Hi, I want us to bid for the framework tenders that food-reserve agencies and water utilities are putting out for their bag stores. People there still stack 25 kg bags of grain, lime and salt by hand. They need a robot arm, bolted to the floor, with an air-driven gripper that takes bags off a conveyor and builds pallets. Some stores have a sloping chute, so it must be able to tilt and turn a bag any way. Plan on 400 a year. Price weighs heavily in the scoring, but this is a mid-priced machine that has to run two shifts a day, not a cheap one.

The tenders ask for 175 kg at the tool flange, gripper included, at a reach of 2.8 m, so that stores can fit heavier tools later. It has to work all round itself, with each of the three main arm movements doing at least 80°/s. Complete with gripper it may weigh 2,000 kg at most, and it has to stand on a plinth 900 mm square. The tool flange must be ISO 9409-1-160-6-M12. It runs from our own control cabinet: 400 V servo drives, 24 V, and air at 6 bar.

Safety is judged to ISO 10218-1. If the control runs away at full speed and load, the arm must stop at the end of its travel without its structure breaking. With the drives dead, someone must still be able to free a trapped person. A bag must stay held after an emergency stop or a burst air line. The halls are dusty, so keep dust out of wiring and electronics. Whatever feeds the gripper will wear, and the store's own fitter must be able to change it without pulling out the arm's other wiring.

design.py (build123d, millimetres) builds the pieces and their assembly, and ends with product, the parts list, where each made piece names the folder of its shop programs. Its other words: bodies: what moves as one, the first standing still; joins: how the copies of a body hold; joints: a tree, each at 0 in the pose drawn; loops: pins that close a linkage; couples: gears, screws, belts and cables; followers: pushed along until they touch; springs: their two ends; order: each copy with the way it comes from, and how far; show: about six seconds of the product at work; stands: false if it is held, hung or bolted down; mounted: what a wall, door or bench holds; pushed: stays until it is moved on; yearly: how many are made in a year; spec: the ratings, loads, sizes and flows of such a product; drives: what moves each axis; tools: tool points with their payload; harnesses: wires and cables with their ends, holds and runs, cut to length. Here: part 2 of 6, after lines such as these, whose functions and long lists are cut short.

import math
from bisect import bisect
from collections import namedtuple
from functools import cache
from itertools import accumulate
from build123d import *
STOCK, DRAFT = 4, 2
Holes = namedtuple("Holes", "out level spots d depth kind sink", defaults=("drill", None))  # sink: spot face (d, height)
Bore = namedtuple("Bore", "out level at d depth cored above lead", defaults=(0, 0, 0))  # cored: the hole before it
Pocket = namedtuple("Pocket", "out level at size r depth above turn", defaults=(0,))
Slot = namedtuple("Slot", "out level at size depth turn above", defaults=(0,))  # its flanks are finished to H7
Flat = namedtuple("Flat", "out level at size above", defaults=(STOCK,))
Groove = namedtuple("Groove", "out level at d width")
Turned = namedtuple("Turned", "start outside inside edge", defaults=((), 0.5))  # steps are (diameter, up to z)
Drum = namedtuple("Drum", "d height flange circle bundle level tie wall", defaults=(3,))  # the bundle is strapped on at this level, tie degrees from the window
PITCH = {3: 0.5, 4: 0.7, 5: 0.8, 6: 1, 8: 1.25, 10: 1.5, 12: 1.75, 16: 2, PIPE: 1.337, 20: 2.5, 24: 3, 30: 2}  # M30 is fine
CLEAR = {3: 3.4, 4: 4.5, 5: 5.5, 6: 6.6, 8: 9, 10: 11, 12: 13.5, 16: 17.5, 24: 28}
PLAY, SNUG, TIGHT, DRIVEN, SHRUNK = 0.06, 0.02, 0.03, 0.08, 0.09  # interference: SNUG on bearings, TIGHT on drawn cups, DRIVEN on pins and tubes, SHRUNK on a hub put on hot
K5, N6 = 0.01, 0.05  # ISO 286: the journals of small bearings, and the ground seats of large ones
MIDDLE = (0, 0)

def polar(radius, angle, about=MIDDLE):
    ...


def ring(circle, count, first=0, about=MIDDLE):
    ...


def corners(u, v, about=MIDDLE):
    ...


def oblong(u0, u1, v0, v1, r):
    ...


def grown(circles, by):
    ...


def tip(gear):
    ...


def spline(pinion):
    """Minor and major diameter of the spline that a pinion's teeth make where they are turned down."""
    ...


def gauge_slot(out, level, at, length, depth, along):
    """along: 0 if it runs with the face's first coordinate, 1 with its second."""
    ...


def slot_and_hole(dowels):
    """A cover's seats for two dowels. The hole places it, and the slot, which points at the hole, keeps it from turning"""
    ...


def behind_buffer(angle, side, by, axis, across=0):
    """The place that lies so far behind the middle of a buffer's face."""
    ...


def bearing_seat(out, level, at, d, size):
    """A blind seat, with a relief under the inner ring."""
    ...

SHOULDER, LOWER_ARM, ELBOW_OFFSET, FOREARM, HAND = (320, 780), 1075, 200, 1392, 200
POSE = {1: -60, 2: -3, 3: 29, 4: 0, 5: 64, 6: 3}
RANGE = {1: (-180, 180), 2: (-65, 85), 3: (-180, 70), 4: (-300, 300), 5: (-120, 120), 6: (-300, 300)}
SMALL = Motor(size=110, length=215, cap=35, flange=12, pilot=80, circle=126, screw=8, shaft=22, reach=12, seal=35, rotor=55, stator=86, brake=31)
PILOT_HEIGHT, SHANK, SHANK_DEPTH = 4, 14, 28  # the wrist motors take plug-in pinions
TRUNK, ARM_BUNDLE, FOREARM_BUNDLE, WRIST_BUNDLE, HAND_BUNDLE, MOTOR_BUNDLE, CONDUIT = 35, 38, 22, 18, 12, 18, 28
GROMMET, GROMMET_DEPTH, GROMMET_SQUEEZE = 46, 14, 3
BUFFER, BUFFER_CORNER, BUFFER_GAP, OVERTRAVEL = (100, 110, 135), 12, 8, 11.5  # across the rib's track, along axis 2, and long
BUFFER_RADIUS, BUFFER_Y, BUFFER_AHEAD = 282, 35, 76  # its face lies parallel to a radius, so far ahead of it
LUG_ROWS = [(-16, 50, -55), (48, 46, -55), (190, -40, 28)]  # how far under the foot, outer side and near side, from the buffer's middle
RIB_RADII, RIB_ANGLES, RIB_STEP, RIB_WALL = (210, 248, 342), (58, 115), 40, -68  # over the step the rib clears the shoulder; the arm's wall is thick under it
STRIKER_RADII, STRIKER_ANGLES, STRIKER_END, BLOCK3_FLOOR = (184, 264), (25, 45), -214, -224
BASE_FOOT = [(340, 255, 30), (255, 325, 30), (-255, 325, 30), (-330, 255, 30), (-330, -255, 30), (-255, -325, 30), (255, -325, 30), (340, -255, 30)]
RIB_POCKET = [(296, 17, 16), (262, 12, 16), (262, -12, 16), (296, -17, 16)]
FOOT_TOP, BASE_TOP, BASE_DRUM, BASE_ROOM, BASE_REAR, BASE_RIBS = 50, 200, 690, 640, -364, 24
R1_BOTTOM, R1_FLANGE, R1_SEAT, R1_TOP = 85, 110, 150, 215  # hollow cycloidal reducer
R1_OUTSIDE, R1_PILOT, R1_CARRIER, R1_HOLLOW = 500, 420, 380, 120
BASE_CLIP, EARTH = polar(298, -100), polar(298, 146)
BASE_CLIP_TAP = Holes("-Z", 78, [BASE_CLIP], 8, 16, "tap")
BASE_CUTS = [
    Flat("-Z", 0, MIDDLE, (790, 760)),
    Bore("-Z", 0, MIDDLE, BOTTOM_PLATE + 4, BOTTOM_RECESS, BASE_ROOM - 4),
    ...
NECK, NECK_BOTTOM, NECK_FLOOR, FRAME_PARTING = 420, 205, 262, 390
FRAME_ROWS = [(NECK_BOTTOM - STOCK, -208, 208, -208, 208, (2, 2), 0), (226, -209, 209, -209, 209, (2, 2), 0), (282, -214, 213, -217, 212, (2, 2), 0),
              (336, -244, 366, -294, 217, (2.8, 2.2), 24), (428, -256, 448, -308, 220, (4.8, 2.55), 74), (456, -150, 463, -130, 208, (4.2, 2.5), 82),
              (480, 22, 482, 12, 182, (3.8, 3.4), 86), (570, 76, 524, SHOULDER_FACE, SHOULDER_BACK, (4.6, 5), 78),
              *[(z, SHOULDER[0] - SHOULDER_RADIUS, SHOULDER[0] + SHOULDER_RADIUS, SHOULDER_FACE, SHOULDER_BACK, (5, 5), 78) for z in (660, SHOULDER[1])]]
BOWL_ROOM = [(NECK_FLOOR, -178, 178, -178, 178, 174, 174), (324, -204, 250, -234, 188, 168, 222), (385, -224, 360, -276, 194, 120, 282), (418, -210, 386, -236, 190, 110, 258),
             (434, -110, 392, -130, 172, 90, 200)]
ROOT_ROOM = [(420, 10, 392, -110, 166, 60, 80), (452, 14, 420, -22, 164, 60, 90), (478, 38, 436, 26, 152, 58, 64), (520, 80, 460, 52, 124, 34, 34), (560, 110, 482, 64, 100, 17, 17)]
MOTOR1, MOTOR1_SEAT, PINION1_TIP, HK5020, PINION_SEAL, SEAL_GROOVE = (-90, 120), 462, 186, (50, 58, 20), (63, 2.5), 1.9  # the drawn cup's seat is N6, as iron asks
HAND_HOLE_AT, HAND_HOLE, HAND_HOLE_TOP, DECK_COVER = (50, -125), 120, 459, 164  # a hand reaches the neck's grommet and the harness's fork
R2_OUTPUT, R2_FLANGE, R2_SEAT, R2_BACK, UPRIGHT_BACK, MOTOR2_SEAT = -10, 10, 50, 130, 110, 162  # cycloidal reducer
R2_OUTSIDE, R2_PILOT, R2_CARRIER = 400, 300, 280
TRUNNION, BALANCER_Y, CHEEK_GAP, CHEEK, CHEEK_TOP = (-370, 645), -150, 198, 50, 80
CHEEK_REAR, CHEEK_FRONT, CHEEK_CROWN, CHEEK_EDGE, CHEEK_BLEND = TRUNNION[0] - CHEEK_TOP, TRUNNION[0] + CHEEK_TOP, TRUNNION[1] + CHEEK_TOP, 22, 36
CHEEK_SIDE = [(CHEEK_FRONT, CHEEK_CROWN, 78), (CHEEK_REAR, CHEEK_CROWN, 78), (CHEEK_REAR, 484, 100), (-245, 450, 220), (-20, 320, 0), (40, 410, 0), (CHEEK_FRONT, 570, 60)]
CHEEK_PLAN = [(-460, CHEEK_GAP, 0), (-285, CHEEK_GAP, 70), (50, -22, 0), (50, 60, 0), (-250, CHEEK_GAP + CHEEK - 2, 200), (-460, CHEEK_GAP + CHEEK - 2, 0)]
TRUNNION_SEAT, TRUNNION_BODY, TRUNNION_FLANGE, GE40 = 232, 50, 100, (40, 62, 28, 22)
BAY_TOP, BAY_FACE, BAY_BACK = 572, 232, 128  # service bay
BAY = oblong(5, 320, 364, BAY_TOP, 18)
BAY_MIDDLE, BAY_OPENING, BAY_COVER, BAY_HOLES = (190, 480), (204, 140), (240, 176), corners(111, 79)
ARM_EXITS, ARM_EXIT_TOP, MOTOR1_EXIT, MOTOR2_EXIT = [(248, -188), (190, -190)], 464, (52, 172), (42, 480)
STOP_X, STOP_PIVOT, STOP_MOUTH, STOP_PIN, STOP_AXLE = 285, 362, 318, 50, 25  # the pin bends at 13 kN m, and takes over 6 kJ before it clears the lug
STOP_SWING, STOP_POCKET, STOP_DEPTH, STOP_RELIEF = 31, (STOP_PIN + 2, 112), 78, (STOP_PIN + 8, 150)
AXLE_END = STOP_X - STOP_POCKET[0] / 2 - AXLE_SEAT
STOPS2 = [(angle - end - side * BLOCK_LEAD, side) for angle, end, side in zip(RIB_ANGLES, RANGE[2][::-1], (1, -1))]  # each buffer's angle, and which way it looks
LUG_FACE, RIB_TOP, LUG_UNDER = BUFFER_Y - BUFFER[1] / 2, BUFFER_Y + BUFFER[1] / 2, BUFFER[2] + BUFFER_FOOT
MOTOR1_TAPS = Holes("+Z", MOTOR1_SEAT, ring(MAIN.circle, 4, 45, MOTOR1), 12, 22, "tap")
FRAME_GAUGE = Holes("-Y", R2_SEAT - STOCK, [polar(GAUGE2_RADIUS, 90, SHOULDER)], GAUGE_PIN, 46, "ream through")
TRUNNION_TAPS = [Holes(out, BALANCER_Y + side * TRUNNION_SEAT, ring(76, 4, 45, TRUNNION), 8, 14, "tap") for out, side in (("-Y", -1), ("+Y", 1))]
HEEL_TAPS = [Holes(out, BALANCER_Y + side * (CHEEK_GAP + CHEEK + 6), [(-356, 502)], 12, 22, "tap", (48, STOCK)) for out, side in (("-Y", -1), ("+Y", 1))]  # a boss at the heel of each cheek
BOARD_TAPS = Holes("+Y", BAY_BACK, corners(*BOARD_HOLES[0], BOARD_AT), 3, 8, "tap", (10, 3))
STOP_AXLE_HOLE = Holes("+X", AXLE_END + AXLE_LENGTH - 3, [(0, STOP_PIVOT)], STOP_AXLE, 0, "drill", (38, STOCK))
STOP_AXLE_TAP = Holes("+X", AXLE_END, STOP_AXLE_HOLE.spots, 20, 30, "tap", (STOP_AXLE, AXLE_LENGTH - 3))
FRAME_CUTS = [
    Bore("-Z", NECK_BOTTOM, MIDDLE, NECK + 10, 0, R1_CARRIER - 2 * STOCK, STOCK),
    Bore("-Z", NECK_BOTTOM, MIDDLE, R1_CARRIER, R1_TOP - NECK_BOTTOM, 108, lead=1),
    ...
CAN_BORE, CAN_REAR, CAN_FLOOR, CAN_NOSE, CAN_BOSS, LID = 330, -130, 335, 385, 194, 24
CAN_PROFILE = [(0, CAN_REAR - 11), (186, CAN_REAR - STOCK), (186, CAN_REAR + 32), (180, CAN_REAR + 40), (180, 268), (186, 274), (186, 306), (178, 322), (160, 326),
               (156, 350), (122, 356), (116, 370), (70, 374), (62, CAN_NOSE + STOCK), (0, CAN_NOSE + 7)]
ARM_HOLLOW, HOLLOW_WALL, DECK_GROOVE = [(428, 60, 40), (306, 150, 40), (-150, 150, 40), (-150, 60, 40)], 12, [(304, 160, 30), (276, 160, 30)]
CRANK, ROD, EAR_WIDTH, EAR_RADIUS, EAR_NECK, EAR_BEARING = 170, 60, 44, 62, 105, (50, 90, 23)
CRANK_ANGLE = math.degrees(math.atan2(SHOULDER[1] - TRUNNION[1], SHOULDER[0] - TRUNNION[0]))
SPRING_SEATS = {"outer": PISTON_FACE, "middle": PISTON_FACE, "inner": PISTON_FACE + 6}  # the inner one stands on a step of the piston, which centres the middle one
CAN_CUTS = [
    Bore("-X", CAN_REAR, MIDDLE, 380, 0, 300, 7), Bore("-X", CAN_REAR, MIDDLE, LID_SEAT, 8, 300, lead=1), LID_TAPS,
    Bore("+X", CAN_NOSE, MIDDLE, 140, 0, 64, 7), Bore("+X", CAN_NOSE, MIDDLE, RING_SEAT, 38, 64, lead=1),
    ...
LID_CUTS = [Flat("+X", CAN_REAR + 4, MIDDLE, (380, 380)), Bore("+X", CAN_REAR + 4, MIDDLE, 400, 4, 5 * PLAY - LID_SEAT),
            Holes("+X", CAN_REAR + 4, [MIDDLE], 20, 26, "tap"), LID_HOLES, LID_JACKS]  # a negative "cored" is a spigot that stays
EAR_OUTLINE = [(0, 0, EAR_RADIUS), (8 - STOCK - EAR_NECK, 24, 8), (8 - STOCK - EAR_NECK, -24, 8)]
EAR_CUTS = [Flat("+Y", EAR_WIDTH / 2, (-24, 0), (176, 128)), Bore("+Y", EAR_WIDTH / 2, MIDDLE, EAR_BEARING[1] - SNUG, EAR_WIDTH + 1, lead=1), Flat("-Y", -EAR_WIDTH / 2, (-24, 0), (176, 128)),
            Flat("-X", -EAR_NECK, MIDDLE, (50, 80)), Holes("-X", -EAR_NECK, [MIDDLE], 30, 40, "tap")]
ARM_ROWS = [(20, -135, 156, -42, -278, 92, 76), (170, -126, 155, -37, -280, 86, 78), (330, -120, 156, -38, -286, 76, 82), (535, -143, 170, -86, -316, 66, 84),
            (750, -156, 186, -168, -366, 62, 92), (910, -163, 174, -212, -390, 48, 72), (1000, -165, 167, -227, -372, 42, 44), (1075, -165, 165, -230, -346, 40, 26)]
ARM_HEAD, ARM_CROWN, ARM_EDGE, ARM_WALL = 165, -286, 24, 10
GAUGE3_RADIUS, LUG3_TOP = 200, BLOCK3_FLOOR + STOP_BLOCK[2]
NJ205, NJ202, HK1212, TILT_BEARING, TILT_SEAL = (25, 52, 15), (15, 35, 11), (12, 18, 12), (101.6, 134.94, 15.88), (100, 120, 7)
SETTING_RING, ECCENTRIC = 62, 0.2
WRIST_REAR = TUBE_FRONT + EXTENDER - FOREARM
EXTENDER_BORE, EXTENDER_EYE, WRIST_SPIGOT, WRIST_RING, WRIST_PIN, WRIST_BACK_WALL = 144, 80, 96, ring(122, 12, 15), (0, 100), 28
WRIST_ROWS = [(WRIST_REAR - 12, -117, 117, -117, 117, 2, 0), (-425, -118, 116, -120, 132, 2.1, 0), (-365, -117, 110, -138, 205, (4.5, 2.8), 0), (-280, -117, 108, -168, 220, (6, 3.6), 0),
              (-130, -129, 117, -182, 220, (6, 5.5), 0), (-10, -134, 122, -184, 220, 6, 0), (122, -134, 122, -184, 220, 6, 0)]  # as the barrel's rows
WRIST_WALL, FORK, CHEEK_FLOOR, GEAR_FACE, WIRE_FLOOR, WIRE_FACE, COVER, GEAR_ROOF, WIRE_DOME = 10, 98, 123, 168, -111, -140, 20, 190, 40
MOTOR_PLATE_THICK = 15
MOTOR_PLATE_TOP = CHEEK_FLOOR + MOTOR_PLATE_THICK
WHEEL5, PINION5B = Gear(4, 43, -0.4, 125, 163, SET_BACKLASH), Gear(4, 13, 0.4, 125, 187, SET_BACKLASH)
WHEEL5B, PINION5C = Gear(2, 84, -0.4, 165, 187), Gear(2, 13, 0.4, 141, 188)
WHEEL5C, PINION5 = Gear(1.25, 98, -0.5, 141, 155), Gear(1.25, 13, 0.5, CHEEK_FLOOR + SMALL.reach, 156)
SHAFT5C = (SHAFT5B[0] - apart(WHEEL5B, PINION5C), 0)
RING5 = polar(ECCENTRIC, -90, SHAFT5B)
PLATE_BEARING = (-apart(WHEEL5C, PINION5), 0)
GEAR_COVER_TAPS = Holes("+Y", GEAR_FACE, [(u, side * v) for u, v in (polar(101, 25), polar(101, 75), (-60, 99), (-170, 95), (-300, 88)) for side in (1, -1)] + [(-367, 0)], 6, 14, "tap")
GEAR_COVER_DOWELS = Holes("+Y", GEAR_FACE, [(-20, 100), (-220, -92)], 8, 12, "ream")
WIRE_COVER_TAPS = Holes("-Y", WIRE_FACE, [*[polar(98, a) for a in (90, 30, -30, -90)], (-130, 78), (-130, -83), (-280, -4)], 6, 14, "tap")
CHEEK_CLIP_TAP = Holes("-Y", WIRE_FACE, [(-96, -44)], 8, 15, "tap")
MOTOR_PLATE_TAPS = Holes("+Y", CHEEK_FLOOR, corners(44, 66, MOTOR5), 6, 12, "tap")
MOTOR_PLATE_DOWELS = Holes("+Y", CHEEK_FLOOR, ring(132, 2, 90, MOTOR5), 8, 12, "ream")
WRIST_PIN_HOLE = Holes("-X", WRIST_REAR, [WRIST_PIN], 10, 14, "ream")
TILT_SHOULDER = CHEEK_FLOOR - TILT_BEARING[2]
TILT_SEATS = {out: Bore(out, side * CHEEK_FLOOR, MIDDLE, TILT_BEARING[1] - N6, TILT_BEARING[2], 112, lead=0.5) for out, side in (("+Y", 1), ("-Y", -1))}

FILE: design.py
WRIST_CUTS = [
    Flat("+Y", GEAR_FACE, (-150, 0), (570, 290)), Pocket("+Y", CHEEK_FLOOR, (-145, 0), (394, 150), 11, 0, STOCK), Pocket("+Y", CHEEK_FLOOR, (-335, 0), (40, 54), 11, 0, STOCK),
    *[cut for out, side in (("+Y", 1), ("-Y", -1)) for cut in (
        Bore(out, side * CHEEK_FLOOR, MIDDLE, 160, 0, 112, STOCK), TILT_SEATS[out],
        Bore(out, side * TILT_SHOULDER, MIDDLE, 128, 2, 112), Bore(out, side * (TILT_SHOULDER - 2), MIDDLE, TILT_SEAL[1], TILT_SEAL[2] + 1, 112))],
    *bearing_seat("+Y", CHEEK_FLOOR, RING5, SETTING_RING, NJ205),
    GEAR_COVER_TAPS, GEAR_COVER_DOWELS, MOTOR_PLATE_TAPS, MOTOR_PLATE_DOWELS,
    Flat("-Y", WIRE_FACE, (-150, 0), (570, 290)), WIRE_COVER_TAPS, CHEEK_CLIP_TAP,
    Bore("-X", WRIST_REAR, MIDDLE, 250, 0, 38, 7), Bore("-X", WRIST_REAR, MIDDLE, WRIST_SPIGOT, 8, 38, lead=1), Bore("-X", WRIST_REAR + 8, MIDDLE, GROMMET, 21, 38),
    Holes("-X", WRIST_REAR, WRIST_RING, 12, WRIST_BACK_WALL, "tap through"), WRIST_PIN_HOLE, gauge_slot("+X", WRIST_ROWS[-1][0], (FORK + 8, 0), 28, 5, 0)]
GEAR_COVER_HOLES = Holes("+Y", GEAR_FACE + 9, GEAR_COVER_TAPS.spots, CLEAR[6], 9, "through", (11, 12))
WRIST_PLUGS = Holes("+Y", GEAR_FACE + COVER - 5, [(-250, 66), (-250, -66)], 16, COVER - 5, "tap through", (25, 6))
GEAR_COVER_CUTS = [
    Flat("-Y", GEAR_FACE, (-134, 0), (494, 226)),
    *bearing_seat("-Y", GEAR_ROOF, RING5, SETTING_RING, NJ205), *bearing_seat("-Y", GEAR_ROOF, SHAFT5C, NJ202[1] - SNUG, NJ202),
    *slot_and_hole(GEAR_COVER_DOWELS._replace(out="-Y", depth=10)), GEAR_COVER_HOLES]
WIRE_COVER_HOLES = Holes("-Y", WIRE_FACE - 9, WIRE_COVER_TAPS.spots, CLEAR[6], 9, "through", (11, WIRE_DOME - 8))
WIRE_COVER_CUTS = [Flat("+Y", WIRE_FACE, (-91, 0), (410, 226)), WIRE_COVER_HOLES]
MOTOR_PLATE_CUTS = [Bore("+Z", MOTOR_PLATE_THICK, MIDDLE, SMALL.pilot, MOTOR_PLATE_THICK + 0.5, 76, lead=0.5),
                    Holes("+Z", MOTOR_PLATE_THICK, ring(SMALL.circle, 4, 45), 8, MOTOR_PLATE_THICK, "tap through"),
                    Holes("+Z", MOTOR_PLATE_THICK, corners(44, 66), CLEAR[6], MOTOR_PLATE_THICK, "through"),
                    *slot_and_hole(Holes("+Z", MOTOR_PLATE_THICK, ring(132, 2, 90), 8, MOTOR_PLATE_THICK, "ream through"))]
PLATE_BEARING_SEAT = bearing_seat("+Z", MOTOR_PLATE_THICK, PLATE_BEARING, NJ202[1] - SNUG, NJ202)
TILT_HALF, TILT_RADIUS, TILT_REAR, TILT_FRONT, TILT_SEAT, TILT_COVER, WIRE_WAY = 94, 105, -114, 160, 90, 172, 56
R6_BACK, R6_FLANGE, R6_OUTPUT, R6_PILOT, R6_CARRIER, R6_RECESS = 105, 172, 173, 150, 110, 44  # compact cycloidal reducer
WHEEL5_CAP, SHIM = (100, 10), (102, 112, 2.8)  # the shim is ground to measure, for 0.03 of preload across the two tilt bearings
WHEEL5_TAPS = Holes("+Y", TILT_SEAT, ring(78, 12, 15), 12, 23, "tap")  # class 12.9 on a dry face: friction carries 3700 N m
HOLLOW_PIN_TAPS = Holes("-Y", -TILT_SEAT, ring(79, 6), 8, 16, "tap")
R6_CASE_TAPS = Holes("+X", TILT_FRONT, [s for a in range(30, 151, 15) for s in ring(184, 2, a)], 8, 16, "tap")
TILT_COVER_TAPS = Holes("-X", TILT_REAR, ring(148, 4), 6, 12, "tap")
DAMPER5_TAPS = [Holes(out, side * 103, [(135, 0)], 6, 10, "tap", (28, 3)) for out, side in (("+Z", 1), ("-Z", -1))]
HOSE_PAD = Pocket("+Z", 84, (134, 86), (76, 48), 7, 0, STOCK)  # for the hose arm
HOSE_PAD_TAPS = Holes("+Z", HOSE_PAD.level, [(122, 80), (144, 80)], 8, 16, "tap")
TILT_CUTS = [
    HOSE_PAD, HOSE_PAD_TAPS, Bore("+X", TILT_FRONT, MIDDLE, 220, 0, 140, 7), Bore("+X", TILT_FRONT, MIDDLE, R6_PILOT, 32, 140, lead=1), R6_CASE_TAPS,
    Flat("-X", TILT_REAR, MIDDLE, (190, 190), 7), TILT_COVER_TAPS,
    Bore("+Y", TILT_HALF, MIDDLE, TILT_SEAL[0] + 0.04, TILT_HALF - TILT_SEAT, lead=0.5), WHEEL5_TAPS, gauge_slot("+Y", TILT_HALF, (140, 0), 28, 3, 0),
    Bore("-Y", -TILT_HALF, MIDDLE, TILT_SEAL[0] + 0.04, TILT_HALF - TILT_SEAT, lead=0.5), Bore("-Y", -TILT_SEAT, MIDDLE, WIRE_WAY, 33), HOLLOW_PIN_TAPS, *DAMPER5_TAPS]
TILT_JOURNAL = [(TILT_SEAL[0], TILT_SHOULDER - 1), (TILT_BEARING[0] + SNUG, CHEEK_FLOOR)]
WHEEL5_HOLES = Holes("+Z", TILT_SEAT + 50, WHEEL5_TAPS.spots, CLEAR[12], 50, "through")
WHEEL5_BLANK = Turned(TILT_SEAT, [*TILT_JOURNAL, (SHIM[1], WHEEL5.start), (tip(WHEEL5), WHEEL5.end)], [(54, WHEEL5_HOLES.level), (WHEEL5_CAP[0], WHEEL5.end)], 0.6)
WHEEL5B_BLANK = Turned(WHEEL5B.start, [(tip(WHEEL5B), WHEEL5B.end)], [(spline(PINION5B)[0], WHEEL5B.end)])
WHEEL5C_BLANK = Turned(WHEEL5C.start, [(tip(WHEEL5C), WHEEL5C.end), (40, WHEEL5.end)], [(spline(PINION5C)[0], WHEEL5.end)])
SHAFT5B_BLANK = Turned(CHEEK_FLOOR - NJ205[2], [(NJ205[0] + K5, CHEEK_FLOOR), (33, PINION5B.start), (tip(PINION5B), WHEEL5B.start),
                                                (spline(PINION5B)[1] + N6, WHEEL5B.end), (33, GEAR_ROOF), (NJ205[0] + K5, GEAR_ROOF + NJ205[2])])
SHAFT5C_BLANK = Turned(MOTOR_PLATE_TOP - NJ202[2], [(NJ202[0] + K5, MOTOR_PLATE_TOP), (19, PINION5C.start), (spline(PINION5C)[1] + N6, WHEEL5.end),
                                                    (tip(PINION5C), PINION5C.end), (19, GEAR_ROOF), (NJ202[0] + K5, GEAR_ROOF + NJ202[2])])
PINION5_BLANK = Turned(PINION5.start - SHANK_DEPTH, [(SHANK + SNUG, PINION5.start), (tip(PINION5), PINION5.end)])
PIN_COLLAR = CHEEK_FLOOR + SHIM[2]
PIN_FACE = PIN_COLLAR + 5
HOLLOW_PIN = Turned(TILT_SEAT, [TILT_JOURNAL[0], (TILT_JOURNAL[1][0], PIN_COLLAR), (SHIM[1], PIN_FACE)], [(WIRE_WAY, PIN_FACE)], 1)
# The wires of motor 6 cross axis 5 untwisted, in a coil that opens and closes round a drum on the hollow pin
WRIST_DRUM, WRIST_WINDOW = Drum(d=86, height=42, flange=WIRE_WAY, circle=66, bundle=HAND_BUNDLE, level=30, tie=-52), 150
WRIST_DRUM_TAPS = Holes("+Z", PIN_FACE, ring(WRIST_DRUM.circle, 3, WRIST_WINDOW), 4, 8, "tap")
HOLLOW_PIN_HOLES = Holes("+Z", TILT_SEAT + 26, HOLLOW_PIN_TAPS.spots, CLEAR[8], 26, "through", (14, 15))
# Tool flange to ISO 9409-1-160-6-M12: 100 H7 recess, 8 deep, and 12 H7 dowel hole. The carrier's screws lie 0.5 under the recess's floor.
RECESS_FLOOR = HAND - 8
CARRIER_SCREW_SEAT = RECESS_FLOOR - 10.5
TOOL_FLANGE = Turned(R6_OUTPUT - 4, [(R6_RECESS - PLAY, R6_OUTPUT), (R6_CARRIER - 2, R6_FLANGE + 3), (146, 182), (200, HAND)], [(30, RECESS_FLOOR), (100, HAND)])
TOOL_TAPS = Holes("+Z", HAND, ring(160, 6, 30), 12, 18, "tap through")
TOOL_DOWEL = Holes("+Z", HAND, [(80, 0)], 12, 10, "ream")
TOOL_GAUGE = gauge_slot("+Z", HAND, (0, -102), 16, 18.5, 1)
R6_CARRIER_HOLES = Holes("+Z", CARRIER_SCREW_SEAT, ring(72, 8, 22.5), CLEAR[10], CARRIER_SCREW_SEAT - R6_OUTPUT, "through", (18, RECESS_FLOOR - CARRIER_SCREW_SEAT))

# ---- Gripper, about the tool flange: z up, x along the cross beams
# The column's upper part is a rotary union. Its shaft carries the gripper, and its ring stays with the tilting body, so that axis 6 leaves the hose alone
UNION_END, UNION_COLLAR, UNION_SHAFT, UNION_PILOT, UNION_BOLTS, UNION_SEAT = -210, -187, 100, 40, ring(70, 6), -13
UNION_INLET, UNION_OUTLET, UNION_PORT, PORT_GAP, INLET_ANGLE, UNION_LUG = -173, -198, 74, 10, 60, -62
TOP_PLATE = Turned(-32, [(204, 0), (100 - PLAY, 5)], [(UNION_PILOT, UNION_SEAT), (92, 5)], 1)
TOOL_CLOCK = 60  # the dowel clocks the gripper so that it stands square to the pallet in the middle of axis 6's travel
TOP_PLATE_CUTS = [Holes("+Z", 0, TOOL_TAPS.spots, CLEAR[12], 32, "through"), Holes("+Z", 0, [polar(TOOL_DOWEL.spots[0][0], -TOOL_CLOCK)], 12, 16, "ream"),
                  Holes("+Z", UNION_SEAT, UNION_BOLTS, CLEAR[12], UNION_SEAT - TOP_PLATE.start, "through")]
COLUMN, TUBE_WALL, BEAM_TOP, BEAM, BEAM_LENGTH, BEAM_Y, SPINE, BOX_CORNER = 130, 4, -425, (80, 120), 500, 240, (200, 80), 8
HEAD_TAPS = Holes("+Z", UNION_END, UNION_BOLTS, 12, 25, "tap through")
COLUMN_HEAD = Turned(UNION_END - HEAD_TAPS.depth, [(COLUMN, UNION_END)], [(UNION_PILOT, UNION_END)])
BEAM_BOTTOM, SPINE_TOP = BEAM_TOP - BEAM[1], BEAM_TOP - 20
COLUMN_FOOT, FOOT_THICK = (176, 220), 12  # welded all round, it takes the column's load out to the spine's webs
HOOK_Y, HOOK_THICK, HOOK_X, HOOK_LEG, HOOK_SLOT, HOOK_TOP = 220, 15, 176, 70, 34, -142

HOOK_PIN = (HOOK_X + 1.5 * HOOK_LEG + HOOK_SLOT, -280)
BLOCK_HEIGHT, BLOCK_BOLTS, BLOCK_Y, BLOCK_FOOT = 36.5, 105, 256, 15  # pillow block UCP205
CLAW_AXIS, CLAW_SHAFT, CLAW_SWING = (150, BEAM_BOTTOM - BLOCK_HEIGHT), 25, 36
CLAW_BAR = Turned(-282, [(CLAW_SHAFT, -238), (30, 238), (CLAW_SHAFT, 282)], edge=1)
LEVER_PIN, PLATE, FINGERS, PIN = (160, -8), 12, (-160, 0, 160), 12
FINGER_PATH = [(0, 0, 32), (156, -162, 24)]
TINE_PATH = [(164, -168, 13), (124, -222, 7)]
CYLINDER, CYLINDER_BORE, CYLINDER_BODY, CYLINDER_EYE, CYLINDER_ROD, CYLINDER_SHUT, STROKE = 54, 40, 205, 42, 16, 308, 100  # ISO 15552
CLEVIS, SLEEVE, BANJO = 32, 16, 14
CLEVIS_PIN = Turned(-CLEVIS / 2 - 3, [(18, -CLEVIS / 2), (PIN - PLAY, CLEVIS / 2 + 0.2), (9, CLEVIS / 2 + 1.35), (PIN - PLAY, CLEVIS / 2 + 5)], edge=0.3)
BEAM_HOLES = Holes("+Z", BEAM[1] / 2, [(side * CLAW_AXIS[0] + k * BLOCK_BOLTS / 2, BLOCK_Y - BEAM_Y) for side in (1, -1) for k in (1, -1)], SLEEVE + 0.2, BEAM[1], "through")
VALVE_AT, VALVE, VALVE_PLATE, VALVE_PLATE_THICK = (32, -250), (72, 116, 44), (90, 116), 6
VALVE_TAPS = Holes("+Z", VALVE_PLATE_THICK, [(24, 48), (24, -48)], 6, VALVE_PLATE_THICK, "tap through")
AIR_BUNDLE, AIR_CLIP_TAP = 19, Holes("+Z", HOOK_THICK, [(HOOK_X + HOOK_LEG - 16, -316)], 8, HOOK_THICK, "tap through")  # a clip behind each front hook holds the air lines
# The hose arm lies on its pad: x along axis 6 from the wrist centre, y to the left
HOSE_LEG, HOSE_ARM, GUIDE_AT = (110, HAND - UNION_LUG + 12), 28, (228, 212)
HOSE_ARM_HOLES = [*HOSE_PAD_TAPS.spots, (HAND - UNION_LUG, HOSE_PAD_TAPS.spots[0][1])]
GUIDE_TAP = Holes("+Z", PLATE, [GUIDE_AT], 8, PLATE, "tap through")
SPINE_VENT = Holes("+Z", SPINE[1] / 2, [MIDDLE], 10, TUBE_WALL, "through")
DRIVER_HOLES = Holes("+Z", SPINE[1] / 2, [(v, u) for u, v in TOOL_TAPS.spots], 20, SPINE[1], "through")  # a straight driver reaches the tool screws from below

# ---- Where the links stand
def arm_place(lean):
    return Pos(SHOULDER[0], 0, SHOULDER[1]) * Rot(0, lean, 0)


def crank_eye(lean):
    return polar(CRANK, 180 + CRANK_ANGLE - lean, SHOULDER)


def can_place(lean):
    return Pos(TRUNNION[0], BALANCER_Y, TRUNNION[1]) * Rot(0, -math.degrees(math.asin((crank_eye(lean)[1] - TRUNNION[1]) / math.dist(crank_eye(lean), TRUNNION))), 0)


def buffer_place(angle, side, by=0, axis=SHOULDER):
    """z points at the rib, and y lies along axis 2."""
    x, z = behind_buffer(angle, side, by, axis)
    return Pos(x, BUFFER_Y, z) * Rot(0, 90 - angle - 90 * side, 0)


LEAN_BACK = RANGE[2][0] - OVERTRAVEL
AT_FRAME = Rot(0, 0, POSE[1])
AT_ARM = AT_FRAME * arm_place(POSE[2])
AT_ELBOW = AT_ARM * Pos(0, 0, LOWER_ARM) * Rot(0, POSE[3], 0)
AT_WRIST = AT_ELBOW * Pos(FOREARM, 0, ELBOW_OFFSET)
AT_HAND = AT_WRIST * Rot(0, POSE[5], 0)
AT_TOOL = AT_HAND * Rot(POSE[6] - TOOL_CLOCK, 0, 0) * Pos(HAND, 0, 0) * Rot(0, -90, 0)
AT_UNION = AT_HAND * Pos(HAND, 0, 0) * Rot(0, -90, 0)
AT_FLANGE = AT_TOOL * Pos(0, 0, HAND) * Rot(180, 0, TOOL_CLOCK)
EYE_REACH = math.dist(crank_eye(POSE[2]), TRUNNION)
AT_CAN = AT_FRAME * can_place(POSE[2])
AT_EAR = AT_CAN * Pos(EYE_REACH, 0, 0)
SPRING_FITTED = {name: CAN_FLOOR - EYE_REACH - at for name, at in SPRING_SEATS.items()}


# ---- Sculpted bodies
def section(x, y0, y1, z0, z1, n, mid, slope, side):
    """The outline across X at x: y0 to y1 wide at height mid, z0 to z1 high. n: 2 an ellipse, 3 full, 6 nearly square; (above, below) if they differ. Both halves lean in from mid by slope, the draft."""
    y, half, edges = (y0 + y1) / 2, (y1 - y0) / 2, []
    for high, power in zip((z1 - mid, z0 - mid), n if isinstance(n, tuple) else (n, n)):
        if abs(high) < 1e-6:
            edges.append(Edge.make_line((x, y1, mid), (x, y0, mid)))
            continue
        lean = min(slope * abs(high), 0.6 * half)
        turns = [k * math.pi / 400 for k in range(401)]
        rise = [abs(math.sin(t)) ** (2 / power) if 0 < k < 400 else 0 for k, t in enumerate(turns)]
        fine = [Vector(x, y + (half - lean * r) * math.copysign(abs(math.cos(t)) ** (2 / power), math.cos(t)), mid + high * r) for t, r in zip(turns, rise)]
        run = [0, *accumulate((b - a).length for a, b in zip(fine, fine[1:]))]
        spots = [(bisect(run, s := run[-1] * k / 12) - 1, s) for k in range(1, 12)]
        points = [fine[0], *(fine[i] + (fine[i + 1] - fine[i]) * ((s - run[i]) / (run[i + 1] - run[i])) for i, s in spots), fine[-1]]
        ways = [Vector(0, -lean, way * high).normalized() * (run[-1] / 12) for way in (1, -1)]
        edges.append(Edge.make_spline(points, ways, parameters=list(range(13)), scale=False))
    return Wire([edges[side < 0], Edge.make_line((x, y0, mid), (x, y1, mid))] if side else edges)


def rounded(s, depth, how):
    """Rows that close the end s over depth: a "dome", a barrel about "y" or "z" (which narrows at its tip, for draft), or "flat" with an edge of that radius."""
    x, y0, y1, z0, z1, n, mid = s
    y, out = (y0 + y1) / 2, []
    for f in (0.12, 0.2, 0.3, 0.4, 0.5, 0.6, 0.7, 0.8, 0.87, 0.93, 0.97, 0.99, 1):
        fy, fz = {"dome": (f, f), "y": (1, f), "z": (f, 1 - (1 - f) ** 4 * 1.3), "flat": (1, 1)}[how]
        edge = abs(depth) * (1 - f) * (how == "flat")
        out.append((x + depth * (1 - math.sqrt(1 - f * f)), y + (y0 - y) * fy + edge, y + (y1 - y) * fy - edge, mid + (z0 - mid) * fz + edge, mid + (z1 - mid) * fz - edge, n, mid))
    return out


def even(rows):
    """Rows at even steps, on curves that pass through the given ones and never overshoot them: a loft through uneven sections bulges."""
    flat = [(*r[:5], *(r[5] if isinstance(r[5], tuple) else (r[5], r[5])), r[6]) for r in rows]
    steps = [math.hypot(b[0] - a[0], max(abs(v - u) for u, v in zip(a[1:5], b[1:5]))) for a, b in zip(flat, flat[1:])]
    rates = [[(v - u) / h for u, v in zip(a, b)] for a, b, h in zip(flat, flat[1:], steps)]
    slopes = [rates[0], *([2 * p * q / (p + q) if p * q > 0 else 0 for p, q in zip(a, b)] for a, b in zip(rates, rates[1:])), rates[-1]]
    out, count = [], min(max(round(sum(steps) / 15), 20), 40)
    for i in range(count):
        s, k = i * sum(steps) / (count - 1), 0
        while k < len(steps) - 1 and s > steps[k]:
            s, k = s - steps[k], k + 1
        t, h = s / steps[k], steps[k]
        r = [(1 + 2 * t) * (1 - t) ** 2 * a + t * (1 - t) ** 2 * h * p + t * t * (3 - 2 * t) * b + t * t * (t - 1) * h * q for a, b, p, q in zip(flat[k], flat[k + 1], slopes[k], slopes[k + 1])]
        out.append((*r[:5], (r[5], r[6]), r[7]))
    return out


def laid(rows, wall, start, end, past):
    rows = [(*r[:5], r[5] if len(r) > 5 else 2.5, r[6] if len(r) > 6 else (r[3] + r[4]) / 2) for r in rows]
    if wall:
        slope = lambda k, i: (rows[min(k + 1, len(rows) - 1)][i] - rows[max(k - 1, 0)][i]) / (rows[min(k + 1, len(rows) - 1)][0] - rows[max(k - 1, 0)][0])
        rows = [(r[0], *(r[i] + wall * math.hypot(1, slope(k, i)) * (1 if i % 2 else -1) for i in range(1, 5)), *r[5:]) for k, r in enumerate(rows)]
    for way, how in ((1, start), (-1, end)):
        first, rest = (rows[0], rows[1:]) if way > 0 else (rows[-1], rows[-2::-1])
        first = (first[0] + way * (wall if how else -past * bool(wall)), *first[1:])
        rows = ((rounded(first, way * max(how[0] - wall, 1), how[1]) if how else [first]) + rest)[::way]
    return even(rows)


def body(rows, wall=0.0, start=None, end=None, side=0, past=1.0, draft=1.5, at=Plane.XY):
    """A smooth solid along X through rows (x, y0, y1, z0, z1, n, mid); n and mid may be left off; mid = z0 (a flat bottom) is for solid bodies with square or dome ends only.
    start, end: (depth, "dome", "y", "z" or "flat") closes that end inside the first or last x, round or with an edge radius, and the next row lies further in than depth; None cuts it square and leaves it open.
    With wall: the room inside, which runs past an open end. side: 1 or -1 gives only what lies above or below mid; a room then reaches 1 past it, so that a half shell is the one less the other. at: where X, Y and Z lie."""
    rows = [(*r[:6], r[6] - side * bool(wall)) for r in laid(rows, wall, start, end, past)]
    near = [(rows[max(k - 1, 0)], rows[min(k + 1, len(rows) - 1)]) for k in range(len(rows))]
    steep = [min(math.hypot(1, max(abs(b[1] - a[1]), abs(b[2] - a[2])) / (b[0] - a[0])), 4) for a, b in near]
    return Solid.make_loft([at * section(*r, math.tan(math.radians(draft)) * s, side) for r, s in zip(rows, steep)])


def oval(z, x0, x1, y0, y1, n, mid):
    """The control points of a level section of four cubic curves, which is widest at y = mid. n: its fullness, left and right."""
    x, points = (x0 + x1) / 2, [(x1, mid)]
    for y, power, start, end in zip((y1, y0), n, (x1, x0), (x0, x1)):
        pull = (8 * 0.5 ** (1 / power) - 4) / 3
        points += [(start, mid + pull * (y - mid)), (x + pull * (start - x), y), (x, y), (x + pull * (end - x), y), (end, mid + pull * (y - mid)), (end, mid)]
    return [Vector(*point, z) for point in points]


def upright_body(rows):
    """A smooth solid from the first level oval to the last. It rounds off the corners that the ovals between them make."""
    nets = [oval(*row) for row in rows]
    seams = [nets[0], *([(p + q) / 2 for p, q in zip(a, b)] for a, b in zip(nets[1:-2], nets[2:])), nets[-1]]
    quarters = [range(k, k + 4) for k in range(0, 12, 3)]
    sides = [Face.make_bezier_surface([[net[i] for net in band] for i in quarter]) for band in zip(seams, nets[1:], seams[1:]) for quarter in quarters]
    ends = [Face(Wire([Edge.make_bezier(*[net[i] for i in quarter]) for quarter in quarters])) for net in (nets[0], nets[-1])]
    return Solid(Shell(sides + ends))


# ---- Features
WAY = {"+X": Vector(1, 0, 0), "-X": Vector(-1, 0, 0), "+Y": Vector(0, 1, 0), "-Y": Vector(0, -1, 0), "+Z": Vector(0, 0, 1), "-Z": Vector(0, 0, -1)}
SIDEWAYS = Plane(origin=(0, 0, 0), x_dir=(1, 0, 0), z_dir=(0, 1, 0))
UPWARD = Plane(origin=(0, 0, 0), x_dir=(0, 0, 1), z_dir=(-1, 0, 0))
CUT, PRESSURE = Mode.SUBTRACT, math.radians(20)


def spot(out, level, at=MIDDLE):
    return Vector({"X": (level, at[0], at[1]), "Y": (at[0], level, at[1]), "Z": (at[0], at[1], level)}[out[-1]])


def seat(out, level=0, at=MIDDLE):
    """The place of something that stands on a face, with its z along out."""
    return Plane(spot(out, level, at), x_dir=(0, 1, 0) if out[1] == "X" else (1, 0, 0), z_dir=WAY[out]).location


def seats(holes, lift=0):
    return [seat(holes.out, holes.level, at) * Pos(0, 0, lift) for at in holes.spots]


def tangents(circles):
    """For each circle of an outline, anticlockwise: where its arc starts, its middle and its end."""
    leave = [math.degrees(math.atan2(b[1] - a[1], b[0] - a[0]) - math.acos((a[2] - b[2]) / math.dist(a[:2], b[:2]))) for a, b in zip(circles, circles[1:] + circles[:1])]
    return [[polar(c[2], come + (go - come) % 360 * part, c[:2]) for part in (0, 0.5, 1)] for c, come, go in zip(circles, leave[-1:] + leave, leave)]


def outline(circles, out="+Z", level=0):
    """The sketch that a band stretched round the circles encloses."""
    arcs = [[spot(out, level, p) for p in arc] for arc in tangents(circles)]
    face = Face(Wire([edge for arc, after in zip(arcs, arcs[1:] + arcs[:1]) for edge in (Edge.make_three_point_arc(*arc), Edge.make_line(arc[2], after[0]))]))
    return face if face.normal_at().dot(WAY[out]) > 0 else -face


def prism(circles, axis, start, end, mode=Mode.ADD):
    extrude(outline(circles, "+" + axis, start), end - start, dir=WAY["+" + axis], mode=mode)


def slab(points, axis, start, end, mode=Mode.ADD):
    extrude(Face(Wire.make_polygon([spot(axis, start, p) for p in points])), end - start, dir=WAY["+" + axis], mode=mode)


def bent_slab(points, axis, start, end, mode=Mode.ADD):
    """Each of its corners (u, v, radius) is rounded."""
    face = Face(Wire.make_polygon([spot(axis, start, p) for p in points]))
    for *at, r in (p for p in points if p[2]):
        face = face.fillet_2d(r, face.vertices().sort_by_distance(spot(axis, start, at))[:1])
    extrude(face, end - start, dir=WAY["+" + axis], mode=mode)


def disc(d, start, end, axis="Z", spots=(MIDDLE,), mode=Mode.ADD):
    with Locations(*[seat("+" + axis, (start + end) / 2, at) for at in spots]):
        Cylinder(d / 2, abs(end - start), mode=mode)


def hexagon(across, start, end, mode=Mode.ADD):
    slab(ring(across / math.cos(math.pi / 6), 6), "Z", start, end, mode)


def spun(profile, axis="Z", at=MIDDLE, blend=0, mode=Mode.ADD):
    """Revolves (radius, level) points about an axis; blend rounds the corners off the axis."""
    along = WAY["+" + axis]
    across = Vector(0, 0, 1) if axis != "Z" else Vector(1, 0, 0)
    with BuildSketch(Plane(spot(axis, 0, at), x_dir=across, z_dir=across.cross(along))) as half:
        with BuildLine():
            Polyline(*profile, close=True)
        make_face()
        if blend:
            fillet([v for v in half.vertices() if v.X > 1], blend)
    revolve(half.sketch, Axis(spot(axis, 0, at), along), mode=mode)


def boss(circles, out, level, height, edge=0, draft=DRAFT):
    """A drafted block that stands on a face, with its top edge rounded."""
    with BuildPart() as block:
        foot = outline(circles, out, level) if len(circles) > 1 else Face(Wire.make_circle(circles[0][2], Plane(seat(out, level, circles[0][:2]))))
        extrude(foot, height, taper=draft)
        if edge:
            fillet(block.edges().group_by(Axis((0, 0, 0), WAY[out]))[-1], edge)
    return block.part


def cushion(circles, axis, start, end, edge):
    """A prism with both its rims rounded."""
    with BuildPart() as block:
        prism(circles, axis, start, end)
        rims = block.edges().group_by(Axis((0, 0, 0), WAY["+" + axis]))
        fillet(rims[0] + rims[-1], edge)
    return block.part


def tap_drill(d):
    return round(d - PITCH[d] + 0.01, 1)


def removed(cut):
    """The solids that a face, a seat, a pocket or a set of holes takes away."""
    if isinstance(cut, Holes):
        r, deep = cut.d / 2, cut.depth + 0.5 * ("through" in cut.kind)
        top = [(0, cut.sink[1]), (cut.sink[0] / 2, cut.sink[1]), (cut.sink[0] / 2, 0)] if cut.sink else [(0, 0)]
        under = {"tap": lambda: (tap_drill(cut.d) / 2, 2 * PITCH[cut.d]), "ream": lambda: (r - 0.1, 1)}.get(cut.kind)
        floor = [(under()[0], -deep), (under()[0], -deep - under()[1]), (0, -deep - under()[1])] if under else [(0, -deep)]
        profile, places = top + [(r, 0), (r, -deep)] * bool(deep) + floor, seats(cut)
    elif isinstance(cut, Bore):
        r, hub, top = cut.d / 2, max(-cut.cored / 2, 0), cut.above + 0.2
        wall = [(r + cut.lead, top), (r + cut.lead, 0), (r, -cut.lead)] if cut.lead else [(r, top)]
        profile, places = [(hub, top), *wall, (r, -cut.depth), (hub, -cut.depth)], [seat(cut.out, cut.level, cut.at)]
    elif isinstance(cut, Groove):
        profile, places = [(0, 0), (cut.d / 2, 0), (cut.d / 2, cut.width), (0, cut.width)], [seat(cut.out, cut.level, cut.at)]
    else:
        depth = getattr(cut, "depth", 0)
        with BuildPart(mode=Mode.PRIVATE) as pocket:
            with BuildSketch(Plane(seat(cut.out, cut.level, cut.at)).offset(-depth)):
                if isinstance(cut, Slot):
                    SlotOverall(*cut.size, rotation=cut.turn)
                else:
                    RectangleRounded(*cut.size, getattr(cut, "r", 1), rotation=getattr(cut, "turn", 0))
            extrude(amount=depth + cut.above + 0.2)
        return pocket.solids()
    hole = Solid.revolve(Face(Wire.make_polygon([(r, 0, z) for r, z in profile])), 360, Axis.Z)
    return [hole.moved(place) for place in places]


def machine(*cuts):
    """Cuts them into the part that is being built, one side after the other."""
    for side in dict.fromkeys(cut.out for cut in cuts):
        add([solid for cut in cuts if cut.out == side for solid in removed(cut)], mode=CUT)


def contour(start, steps, edge, inside=False):
    """(radius, z) along turned steps, with the edges that stand out chamfered."""
    points, z, way = [], start, -1 if inside else 1
    for k, (d, end) in enumerate(steps):
        drops = [way * (d - steps[i][0]) / 2 if 0 <= i < len(steps) else 2 * edge for i in (k - 1, k + 1)]
        grooved = [0 < i < len(steps) - 1 and way * steps[i][0] < min(way * steps[i - 1][0], way * steps[i + 1][0]) for i in (k - 1, k + 1)]
        first, last = (edge if d and drop > 1.4 * edge and not groove and not (inside and d < 14) else 0 for drop, groove in zip(drops, grooved))
        points += [(d / 2 - way * first, z)] + [(d / 2, z + first)] * bool(first) + [(d / 2, end - last)] * bool(last) + [(d / 2 - way * last, end)]
        z = end
    return points


def turn(shape):
    """Adds a turned body about z."""
    end = shape.outside[-1][1]
    spun([(0, shape.start), *contour(shape.start, shape.outside, shape.edge), (0, end)])
    hollow = []
    for point in [(0, shape.start), *contour(shape.start, shape.inside, shape.edge, True), (0, end)]:
        hollow.append(point)
        if point[0] == 0:
            if len(hollow) > 2:
                spun(hollow, mode=CUT)
            hollow = [point]


def half_tooth(gear, r):
    """Half the angle that an involute tooth takes at radius r. Each gear of a mesh gives half the backlash."""
    pitch, involute = gear.module * gear.teeth / 2, lambda angle: math.tan(angle) - angle
    thick = gear.module * (math.pi / 2 + 2 * gear.shift * math.tan(PRESSURE)) - gear.backlash / 2
    return math.degrees(thick / (2 * pitch) + involute(PRESSURE) - involute(math.acos(min(pitch * math.cos(PRESSURE) / r, 1))))


def spline_bore(pinion):
    """The corners of a hub's spline, which has no play on its flanks."""
    minor, major = (d / 2 for d in spline(pinion))
    radii = [minor - 0.2, *(minor + (major - minor) * k / 4 for k in range(1, 5))]
    flank = [(r, half_tooth(pinion, r)) for r in radii]
    return [polar(r, 360 * k / pinion.teeth + a) for k in range(pinion.teeth) for r, a in [(r, -a) for r, a in flank] + [(major, 0)] + flank[::-1]]


def cut_teeth(gear):
    """Involute teeth, one of them on +x."""
    pitch, half = gear.module * gear.teeth / 2, lambda r: half_tooth(gear, r)
    base, root, top = pitch * math.cos(PRESSURE), pitch + gear.module * (gear.shift - 1.25), tip(gear) / 2 + 0.05
    low = max(base, root + 0.5 * gear.module) if root < base else root  # where the root fillet ends
    radii = [low + (top - low) * part for part in (0, 0.1, 0.35, 0.65, 1)]
    edges, step, foot = [], 360 / gear.teeth, half(root) + math.degrees((0.23 - gear.shift / 6) * gear.module / root) * (root < base)
    for k in range(gear.teeth):
        up, down = ([Vector(*polar(r, k * step + side * half(r)), gear.start) for r in radii] for side in (-1, 1))
        feet = [Vector(*polar(root, k * step + a), gear.start) for a in (-foot, foot, step / 2, step - foot)]
        edges += [Edge.make_spline(up), Edge.make_line(up[-1], down[-1]), Edge.make_spline(down[::-1]), Edge.make_three_point_arc(*feet[1:])]
        if root < base:
            edges += [Edge.make_tangent_arc(flank[0], flank[0] - flank[1], end) for flank, end in zip((up, down), feet)]
    extrude(Face(Wire.make_circle(top + 1, Plane.XY.offset(gear.start)), [Wire(edges)]), gear.end - gear.start, dir=(0, 0, 1), mode=CUT)


def keyseat(key):
    return Pocket("+X", key.shaft / 2, (0, key.middle), (key.width, key.length), key.width / 2 - 0.01, round(0.6 * key.height, 1), 0.5)


def keyway_top(key):
    return key.shaft / 2 + key.height - keyseat(key).depth + 0.3


def cut_keyway(key):
    slab(corners(keyway_top(key) / 2, key.width / 2, (keyway_top(key) / 2, 0)), "Z", key.middle - key.length, key.middle + key.length, CUT)


# ---- Castings: each has a skin with its machining stock, cored rooms, and a list of cuts
def casting(skin, rooms, cuts):
    with BuildPart() as piece:
        add(skin)
        add(rooms, mode=CUT)
        machine(*cuts)
    return piece.part


def rib_pocket():
    with BuildPart() as pocket:
        loft([outline(grown(RIB_POCKET, -6), "+Z", BASE_TOP - 26), outline(RIB_POCKET, "+Z", BASE_TOP + 2)])
        fillet(pocket.edges().group_by(Axis.Z)[0], 5)
    return pocket.part


@cache
def base_skin():
    with BuildPart() as skin:
        spun([(0, -STOCK), (BASE_DRUM / 2, -STOCK), (BASE_DRUM / 2 - 7, 190), (235, BASE_TOP), (0, BASE_TOP)])
        fillet(skin.edges().filter_by(GeomType.CIRCLE).sort_by(Axis.Z)[1], 18)
        add(boss(BASE_FOOT, "+Z", -STOCK, FOOT_TOP + STOCK, 6))
        fillet(skin.edges(Select.NEW), 8)
        add(boss(oblong(-165, 165, -372, 372, 34), "+Z", -STOCK, 184, 16))
        fillet(skin.edges(Select.NEW), 8)
        add(boss(oblong(BASE_REAR - 6, 357, -163, 163, 24), "+Z", -STOCK, 188, 14, 1.2))
        fillet(skin.edges(Select.NEW), 8)
        add(boss([(-252, 0, 32), (-302, 0, 32)], "+Z", 170, 92, 6))  # stop lug
        with PolarLocations(0, BASE_RIBS - 2, 180 + 540 / BASE_RIBS, 360 - 720 / BASE_RIBS):
            add(rib_pocket(), mode=CUT)
        add(boss([(312, 120, 21), (296, 156, 21)], "+Z", 40, 176, 6))  # calibration lug
        fillet(skin.edges(Select.NEW), 8)
    return skin.part


@cache
def base_rooms():
    with BuildPart() as rooms:
        add(boss([(0, 0, BASE_ROOM / 2 + 1)], "+Z", -10, R1_SEAT - STOCK + 10, 10, 1))
        add(cushion(oblong(BASE_REAR + 24, -200, -140, 140, 20), "Z", 24, 130, 8))
        disc(R1_PILOT - 2 * STOCK, 100, BASE_TOP + 10)
        for x, y in (BASE_CLIP, EARTH):
            prism([(x, y, 18), (1.1 * x, 1.1 * y, 18)], "Z", BASE_CLIP_TAP.level + 2, R1_SEAT, CUT)
        disc(34, BASE_CLIP_TAP.level - STOCK, R1_FLANGE, spots=[BASE_CLIP, EARTH], mode=CUT)
    return rooms.part


def make_base():
    return casting(base_skin(), base_rooms(), BASE_CUTS)


def trunnion_cheek():
    """The left one, about the balancer's middle."""
    with BuildPart() as cheek:
        bent_slab(CHEEK_SIDE, "Y", -CHEEK, CHEEK_GAP + 2 * CHEEK)
        bent_slab(CHEEK_PLAN, "Z", NECK_FLOOR, SHOULDER[1], Mode.INTERSECT)
        fillet(cheek.edges().filter_by(Axis.X).group_by(Axis.Z)[-1], CHEEK_EDGE)
    return cheek.part


def buffer_lug(side):
    """A corbel under a buffer's foot, which runs out into the shoulder's edge."""
    with BuildPart() as lug:
        loft([outline(oblong(*sorted((side * (R2_OUTSIDE / 2 + 14 - BUFFER_RADIUS), side * outer)), near, BUFFER[1] / 2, BUFFER_CORNER), "+Z", -under) for under, outer, near in LUG_ROWS], ruled=True)
        fillet(lug.faces().sort_by(Axis.Z)[-1].edges(), 6)
    return lug.part


def buffer_room():
    """Its floor is the lug's top."""
    with BuildPart() as room:
        prism(oblong(-BUFFER[0] / 2 - BUFFER_GAP, BUFFER[0] / 2 + BUFFER_GAP, 0, LUG_UNDER, BUFFER_GAP), "Y", -BUFFER[1], BUFFER[1])
    return room.part


def round_balancer(circles, on=Location()):
    """A ring about the balancer's axis, as that lies with the arm at the rear end of its overtravel."""
    with BuildPart() as room:
        revolve(outline(circles), Axis.X)
    return on.inverse() * can_place(LEAN_BACK) * room.part


@cache
def frame_skin():
    cheek = trunnion_cheek()
    with BuildPart() as skin:
        add(upright_body(FRAME_ROWS))
        revolve(skin.faces().sort_by(Axis.Z)[-1].split(Plane.YZ.offset(SHOULDER[0]), Keep.BOTTOM), Axis(spot("Y", 0, SHOULDER), WAY["+Y"]), 180)
        for side in (cheek.mirror(Plane.XZ), cheek):
            add(Pos(0, BALANCER_Y) * side)
            fillet(skin.edges(Select.NEW), CHEEK_BLEND)
        for heel in HEEL_TAPS:
            add(boss([(*heel.spots[0], 21)], heel.out, heel.level - 20 * WAY[heel.out].Y, 20 + STOCK))
        pad = [(*at, 28) for at in corners(58, 58, MOTOR1)]
        add(boss(pad, "+Z", 410, MOTOR1_SEAT + STOCK - 410))
        add(boss(grown(pad, 4), "-Z", MOTOR1_SEAT + STOCK + 50, 50), mode=CUT)
        add(boss([(*at, 52) for at in ARM_EXITS], "+Z", ARM_EXIT_TOP - 50, 50, 8, 20))
        fillet(skin.edges(Select.NEW), 12)
        add(boss([(*HAND_HOLE_AT, DECK_COVER / 2 + 2)], "+Z", 430, HAND_HOLE_TOP + STOCK - 430))
        add(boss([(*SHOULDER, 170)], "+Y", UPRIGHT_BACK - 5, MOTOR2_SEAT + STOCK - UPRIGHT_BACK + 5, 10))
        add(round_balancer(DECK_GROOVE), mode=CUT)
        for angle, side in STOPS2:
            add(buffer_place(angle, side, LUG_UNDER) * buffer_lug(side))
            fillet(skin.edges(Select.NEW), 10)
            add(buffer_place(angle, side, LUG_UNDER) * buffer_room(), mode=CUT)
        prism(grown(pad, 20), "Z", BAY_TOP + 10, SHOULDER[1], CUT)  # motor 1 and the tools that cut its seat pass the rear lug
        add(cushion([(*FRAME_GAUGE.spots[0], 16), (*SHOULDER, 150)], "Y", FRAME_GAUGE.level, FRAME_GAUGE.level + FRAME_GAUGE.depth, 4))
        prism(BAY, "Y", 70, BAY_FACE + STOCK)
    return skin.part

@cache
def frame_rooms():
    with BuildPart() as rooms:
        for rows in (BOWL_ROOM, ROOT_ROOM):
            loft([outline(oblong(*sides, left)[:2] + oblong(*sides, right)[2:], "+Z", z) for z, *sides, left, right in rows], ruled=True)
        prism(oblong(216, STOP_X + 56, -78, 78, 30), "Z", NECK_FLOOR + 10, 408, CUT)  # walls round the stop pin and its axle
        disc(64, AXLE_END - STOP_AXLE_TAP.depth - 17, STOP_X + 120, "X", STOP_AXLE_TAP.spots, CUT)
        disc(40, STOP_AXLE_HOLE.level + STOCK, STOP_X + 130, "X", STOP_AXLE_TAP.spots)
        for taps in TRUNNION_TAPS:
            disc(TRUNNION_FLANGE + 4, *[taps.level + WAY[taps.out].Y * by for by in (STOCK, 20)], "Y", [TRUNNION])
        prism(oblong(22, 300, 392, 552, 12), "Y", 90, BAY_FACE - 20)
        for x, z in BOARD_TAPS.spots[2:]:
            prism(oblong(x - 10, x + 10, z - 10, BAY_TOP, 8), "Y", -30, BAY_BACK + 2, CUT)  # ribs under the board
        prism(oblong(26, 270, 388, 430, 12), "Y", 62, BAY_BACK + 40)
        prism([(*at, 12) for at in corners(BAY_OPENING[0] / 2 - 12, BAY_OPENING[1] / 2 - 12, BAY_MIDDLE)], "Y", BAY_FACE - 30, BAY_FACE + 10)
        disc(100, NECK_FLOOR - 5, MOTOR1_SEAT, spots=[MOTOR1], mode=CUT)  # oil-tight column round the input gear
        disc(34, 420, MOTOR1_SEAT, spots=MOTOR1_TAPS.spots, mode=CUT)
        disc(GROMMET, FRAME_PARTING, ARM_EXIT_TOP + 10, spots=ARM_EXITS)
        disc(GROMMET, BAY_TOP - 26, BAY_TOP + 10, spots=[MOTOR1_EXIT])
        disc(GROMMET, BAY_FACE - 22, BAY_FACE + 10, "Y", [MOTOR2_EXIT])
        prism([(*at, 8) for at in corners(*[size / 2 - STOCK - 8 for size in STOP_POCKET], (STOP_X, 0))], "Z", STOP_MOUTH - 30, STOP_MOUTH + STOP_DEPTH + 1)
        disc(HAND_HOLE, FRAME_PARTING, HAND_HOLE_TOP + 10, spots=[HAND_HOLE_AT])
        disc(64, R1_TOP + HK5020[2] + 1, MOTOR1_SEAT + 10, spots=[MOTOR1])
        disc(HK5020[1] - 2 * STOCK, NECK_BOTTOM, NECK_FLOOR, spots=[MOTOR1])
        disc(108, NECK_BOTTOM, NECK_FLOOR + 5)
        disc(R1_CARRIER - 2 * STOCK, NECK_BOTTOM - 10, R1_TOP - STOCK)
        spun([(0, R2_SEAT - 20), (R2_PILOT / 2 - STOCK, R2_SEAT - 20), (R2_PILOT / 2 - STOCK, R2_SEAT + 28), (R2_PILOT / 2 + 2, R2_SEAT + 30), (R2_PILOT / 2 + 2, R2_BACK + 2),
              (50, R2_BACK + 2), (50, MOTOR2_SEAT + 10), (0, MOTOR2_SEAT + 10)], "Y", SHOULDER)
    return rooms.part


def make_frame():
    return casting(frame_skin(), frame_rooms(), FRAME_CUTS)


@cache
def can_skin():
    with BuildPart() as skin:
        spun(CAN_PROFILE, "X", blend=4)
        for out in ("+Y", "-Y"):
            add(boss([(0, 0, 60)], out, 0, CAN_BOSS + STOCK))
            fillet(skin.edges(Select.NEW), 12)
    return skin.part


@cache
def can_rooms():
    with BuildPart() as rooms:
        spun([(0, CAN_REAR - 20), (151, CAN_REAR - 20), (151, CAN_REAR + 32), (CAN_BORE / 2, CAN_REAR + 50), (CAN_BORE / 2, 255), (150, 275), (149, CAN_FLOOR), (32, CAN_FLOOR), (32, CAN_NOSE + 20), (0, CAN_NOSE + 20)], "X")
        for side in (1, -1):
            disc(90, side * 153, side * CAN_BOSS, "Y", mode=CUT)
    return rooms.part


def make_balancer_housing():
    return casting(can_skin(), can_rooms(), CAN_CUTS)


@cache
def lid_skin():
    with BuildPart() as skin:
        add(boss([(0, 0, 186)], "-X", CAN_REAR + 4 + STOCK, LID + 4 + STOCK, 5))
        add(boss([(0, 0, 60)], "-X", CAN_REAR - LID + 2, 14, 6, 30))
        fillet(skin.edges(Select.NEW), 12)
    return skin.part


def make_balancer_lid():
    return casting(lid_skin(), [], LID_CUTS)


def ear_skin():
    with BuildPart() as skin:
        add([boss(EAR_OUTLINE, out, 0, EAR_WIDTH / 2 + STOCK) for out in ("+Y", "-Y")])
    return skin.part


def make_ear():
    return casting(ear_skin(), [], EAR_CUTS)


def arm_section(z, rear, front, inner, outer, facet_x, facet_y, wall=0):
    """A box with a facet on its outer front corner and a slight ridge along the parting."""
    r = min(ARM_EDGE, front / 4, (inner - outer) / 5)
    lean = front * math.tan(math.radians(DRAFT))
    return outline(grown([(front - r, inner - r - lean, r), (0, inner - r, r), (rear + r, inner - r - lean, r), (rear + r, outer + r + lean, r), (0, outer + r, r),
                          (front - facet_x - r / 2, outer + r + lean, r), (front - r, outer + facet_y + r, r)], -wall), "+Z", z)


def arm_row(z):
    """The arm's sizes at z, on a smooth curve through the rows."""
    k = min(max(bisect([row[0] for row in ARM_ROWS], z) - 1, 0), len(ARM_ROWS) - 2)
    before, a, b, after = (ARM_ROWS[min(max(i, 0), len(ARM_ROWS) - 1)] for i in (k - 1, k, k + 1, k + 2))
    h = b[0] - a[0]
    t = (z - a[0]) / h
    return [(1 + 2 * t) * (1 - t) ** 2 * a[i] + t * (1 - t) ** 2 * h * (b[i] - before[i]) / (b[0] - before[0]) + t * t * (3 - 2 * t) * b[i]
            + t * t * (t - 1) * h * (after[i] - a[i]) / (after[0] - a[0]) for i in range(7)]


def stop_rib():
    """An arc about axis 2, whose ends meet the buffers square."""
    inner, step, outer = RIB_RADII
    with BuildPart() as rib:
        with BuildSketch(Plane.XY.rotated((0, -RIB_ANGLES[0], 0))) as profile:
            Polygon((inner, RIB_WALL), (outer, RIB_WALL), (outer, RIB_TOP), (step, RIB_TOP), (step, RIB_STEP), (inner, RIB_STEP), align=None)
            fillet(profile.vertices(), 6)
        revolve(axis=-Axis.Y, revolution_arc=RIB_ANGLES[1] - RIB_ANGLES[0])
        with Locations(*[buffer_place(angle, side, axis=MIDDLE) for angle, side in zip(RIB_ANGLES, (1, -1))]):
            Box(outer, outer, BUFFER[2], align=(Align.CENTER, Align.CENTER, Align.MAX), mode=CUT)
        fillet(rib.edges(Select.NEW), 5)
    return rib.part


def stop_lug():
    """It stands between the stop blocks of axis 3, whose seats are milled into its ends."""
    top, low = LOWER_ARM - STRIKER_RADII[0] + 8, LOWER_ARM - 240
    with BuildPart() as lug:
        add([boss(oblong(BLOCK3_FLOOR - 26, LUG3_TOP, low, top, 10), out, 0, 138, draft=1) for out in ("+X", "-X")])
    return lug.part
